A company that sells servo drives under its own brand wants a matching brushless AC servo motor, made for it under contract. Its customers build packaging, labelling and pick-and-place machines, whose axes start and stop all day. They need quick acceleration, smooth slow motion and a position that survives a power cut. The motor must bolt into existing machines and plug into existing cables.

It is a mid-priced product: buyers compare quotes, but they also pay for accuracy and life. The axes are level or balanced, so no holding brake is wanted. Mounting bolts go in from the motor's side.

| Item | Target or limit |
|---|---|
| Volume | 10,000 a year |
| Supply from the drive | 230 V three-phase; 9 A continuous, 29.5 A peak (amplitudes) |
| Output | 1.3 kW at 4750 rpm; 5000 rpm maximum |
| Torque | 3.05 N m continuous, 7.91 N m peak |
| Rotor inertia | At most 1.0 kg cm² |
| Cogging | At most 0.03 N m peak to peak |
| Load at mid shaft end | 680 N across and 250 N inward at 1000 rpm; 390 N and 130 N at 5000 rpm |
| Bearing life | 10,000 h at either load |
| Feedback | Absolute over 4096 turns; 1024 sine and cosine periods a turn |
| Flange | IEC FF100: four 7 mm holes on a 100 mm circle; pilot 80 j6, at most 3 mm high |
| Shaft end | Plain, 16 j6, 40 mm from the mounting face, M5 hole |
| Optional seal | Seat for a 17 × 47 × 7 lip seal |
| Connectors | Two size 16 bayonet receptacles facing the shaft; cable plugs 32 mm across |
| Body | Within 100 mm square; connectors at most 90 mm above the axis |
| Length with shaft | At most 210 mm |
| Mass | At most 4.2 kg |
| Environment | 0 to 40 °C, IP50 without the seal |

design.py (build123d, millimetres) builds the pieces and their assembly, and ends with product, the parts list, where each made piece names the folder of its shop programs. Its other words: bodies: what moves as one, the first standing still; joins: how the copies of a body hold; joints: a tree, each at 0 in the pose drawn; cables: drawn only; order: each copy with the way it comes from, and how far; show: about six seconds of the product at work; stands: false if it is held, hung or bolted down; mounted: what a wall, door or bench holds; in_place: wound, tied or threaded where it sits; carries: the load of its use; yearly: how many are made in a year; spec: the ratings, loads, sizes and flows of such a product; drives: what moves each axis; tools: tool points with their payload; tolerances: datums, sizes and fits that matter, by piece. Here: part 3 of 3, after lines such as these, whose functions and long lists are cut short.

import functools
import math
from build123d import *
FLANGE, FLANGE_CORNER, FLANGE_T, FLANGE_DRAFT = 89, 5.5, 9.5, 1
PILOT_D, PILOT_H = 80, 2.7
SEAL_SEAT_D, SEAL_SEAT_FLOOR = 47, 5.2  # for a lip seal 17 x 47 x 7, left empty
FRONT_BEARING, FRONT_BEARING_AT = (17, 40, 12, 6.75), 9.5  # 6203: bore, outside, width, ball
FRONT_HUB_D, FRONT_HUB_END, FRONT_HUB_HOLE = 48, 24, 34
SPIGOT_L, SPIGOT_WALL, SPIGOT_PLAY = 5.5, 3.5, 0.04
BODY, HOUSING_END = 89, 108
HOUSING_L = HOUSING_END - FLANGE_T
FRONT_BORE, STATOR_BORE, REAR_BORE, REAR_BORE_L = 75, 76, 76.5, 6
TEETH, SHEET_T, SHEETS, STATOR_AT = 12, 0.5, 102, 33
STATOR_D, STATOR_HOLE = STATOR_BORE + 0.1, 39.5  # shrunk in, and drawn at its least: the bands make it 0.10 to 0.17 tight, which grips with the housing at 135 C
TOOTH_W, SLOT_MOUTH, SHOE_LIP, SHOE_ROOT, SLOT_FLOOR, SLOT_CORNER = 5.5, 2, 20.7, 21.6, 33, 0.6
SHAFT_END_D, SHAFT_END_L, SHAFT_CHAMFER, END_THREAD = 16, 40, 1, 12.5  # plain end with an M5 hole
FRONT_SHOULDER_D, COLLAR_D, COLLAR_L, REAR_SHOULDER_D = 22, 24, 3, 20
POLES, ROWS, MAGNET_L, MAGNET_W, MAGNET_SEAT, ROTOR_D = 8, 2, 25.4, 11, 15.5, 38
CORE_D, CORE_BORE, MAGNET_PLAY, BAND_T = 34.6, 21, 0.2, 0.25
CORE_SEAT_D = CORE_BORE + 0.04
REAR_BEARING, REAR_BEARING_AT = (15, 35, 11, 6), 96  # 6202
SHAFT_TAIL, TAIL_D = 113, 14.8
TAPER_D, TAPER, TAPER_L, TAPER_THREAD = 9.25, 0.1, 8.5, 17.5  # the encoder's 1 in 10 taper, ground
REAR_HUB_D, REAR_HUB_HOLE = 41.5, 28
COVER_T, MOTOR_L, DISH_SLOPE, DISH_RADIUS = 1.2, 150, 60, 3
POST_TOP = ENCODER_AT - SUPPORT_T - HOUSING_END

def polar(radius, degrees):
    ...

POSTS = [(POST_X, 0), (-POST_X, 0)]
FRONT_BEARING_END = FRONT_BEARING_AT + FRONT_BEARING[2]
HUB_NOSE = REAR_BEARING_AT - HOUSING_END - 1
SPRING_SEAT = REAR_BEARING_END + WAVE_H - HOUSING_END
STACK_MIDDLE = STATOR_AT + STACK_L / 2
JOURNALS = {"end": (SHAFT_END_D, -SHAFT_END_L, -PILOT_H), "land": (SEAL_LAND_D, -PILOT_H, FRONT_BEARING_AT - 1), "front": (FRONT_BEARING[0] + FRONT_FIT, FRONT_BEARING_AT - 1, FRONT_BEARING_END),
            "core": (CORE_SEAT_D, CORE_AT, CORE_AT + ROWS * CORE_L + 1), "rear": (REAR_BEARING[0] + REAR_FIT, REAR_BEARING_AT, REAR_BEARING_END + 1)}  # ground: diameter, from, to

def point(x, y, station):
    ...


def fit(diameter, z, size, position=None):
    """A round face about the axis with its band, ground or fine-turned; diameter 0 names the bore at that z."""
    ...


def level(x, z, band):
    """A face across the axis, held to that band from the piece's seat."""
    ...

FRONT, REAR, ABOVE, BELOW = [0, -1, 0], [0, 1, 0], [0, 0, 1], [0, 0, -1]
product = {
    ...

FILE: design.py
    "tolerances": {
        "Housing": {"general": "ISO 2768-mK", "datums": [[0, BODY / 2 - 2, HOUSING_L], [STATOR_BORE / 2, 0, HOUSING_L / 2]],
                    "features": [fit(STATOR_BORE, HOUSING_L / 2, [-0.03, 0]), fit(FRONT_BORE, SPIGOT_L, "H7", 0.03), fit(REAR_BORE, HOUSING_L - SPIGOT_L, "H7", 0.03), {"at": [0, BODY / 2 - 2, 0], "place": 0.05}]},
        "Front shield": {"general": "ISO 2768-mK", "datums": [[FLANGE / 2 - 1, 0, FLANGE_T], [(FRONT_BORE - SPIGOT_PLAY) / 2, 0, FLANGE_T + 1]],
                         "features": [fit(FRONT_BEARING[1], FRONT_BEARING_AT + 6, "H6", 0.03), fit(PILOT_D, -1, [-0.007, 0.012], 0.04), fit(SEAL_SEAT_D, 1, "H8"), fit(FRONT_BORE - SPIGOT_PLAY, FLANGE_T + 1, "js6"),
                                      level(FRONT_HUB_HOLE / 2 + 1, FRONT_BEARING_END, 0.03)]},  # the circlip's groove is gauged from this shoulder to 0.03
        "Rear shield": {"general": "ISO 2768-mK", "datums": [[0, BODY / 2 - 2, 0], [(REAR_BORE - SPIGOT_PLAY) / 2, 0, -1]],
                        "features": [fit(REAR_BEARING[1], HUB_NOSE + 6, "H6", 0.03), fit(REAR_BORE - SPIGOT_PLAY, -1, "js6"),
                                     level(REAR_HUB_HOLE / 2 + 1, SPRING_SEAT, 0.05), *[level(x + 2.5, POST_TOP, 0.05) for x, _ in POSTS]]},
        "Shaft": {"general": "ISO 2768-mK", "datums": [[FRONT_SHOULDER_D / 2 - 1, 0, FRONT_BEARING_END], [JOURNALS["front"][0] / 2, 0, FRONT_BEARING_AT + 4]],
                  "features": [fit(JOURNALS["front"][0], FRONT_BEARING_AT + 4, "js5"), fit(JOURNALS["rear"][0], REAR_BEARING_AT + 6, "js5", 0.01), fit(SHAFT_END_D, -SHAFT_END_L / 2, [-0.003, 0.008], 0.02),
                               fit(CORE_SEAT_D, STACK_MIDDLE, "js5", 0.02), level(REAR_SHOULDER_D / 2 - 1, REAR_BEARING_AT, 0.05), level(TAIL_D / 2 - 1, SHAFT_TAIL, 0.05),
                               fit(0, SHAFT_TAIL - TAPER_L / 2, [-0.01, 0.01], 0.01)]},  # the taper, on its axis; its plug gauge seats within 0.1 and bears on 80%
        "Rotor core": {"general": "ISO 2768-mK", "datums": [[*polar(MAGNET_SEAT - 2, 45), 0], [CORE_BORE / 2, 0, MAGNET_L / 2]],
                       "features": [fit(CORE_BORE, MAGNET_L / 2, "H6"), {"at": [MAGNET_SEAT, 0, MAGNET_L / 2], "place": 0.05}]},
        **{name: {"general": "ISO 2768-fH", "datums": [[0, SLOT_FLOOR - 3, 0], [0, STATOR_HOLE / 2, SHEET_T / 2]],  # rim and bore as gauged on the welded ring
                  "features": [{"at": [0, diameter / 2, SHEET_T / 2], "size": [0, 0.04]} for diameter in (STATOR_D, STATOR_HOLE)]} for name in ("Stator lamination", "End lamination")},
    },
    "stands": False,
    "mounted": ["Front shield-1"],
    "carries": [{"on": ["Shaft-1"], "newtons": 680}],
    "spec": {
        "grams": 3700,
        "size": [FLANGE, SHAFT_END_L + MOTOR_L, None],
        "volts": 230, "watts": 1300, "ip": 50, "rpm": 5000, "celsius": [0, 40],
        "mates": [["Front shield-1", "PCD 100"], ["Shaft-1", "M5"]],
        "loads": [{"joint": "shaft", "newton_metres": 7.91}, {"on": "Shaft-1", "newtons": 250, "way": REAR, "at": point(0, 0, -SHAFT_END_L)}],
    },
}
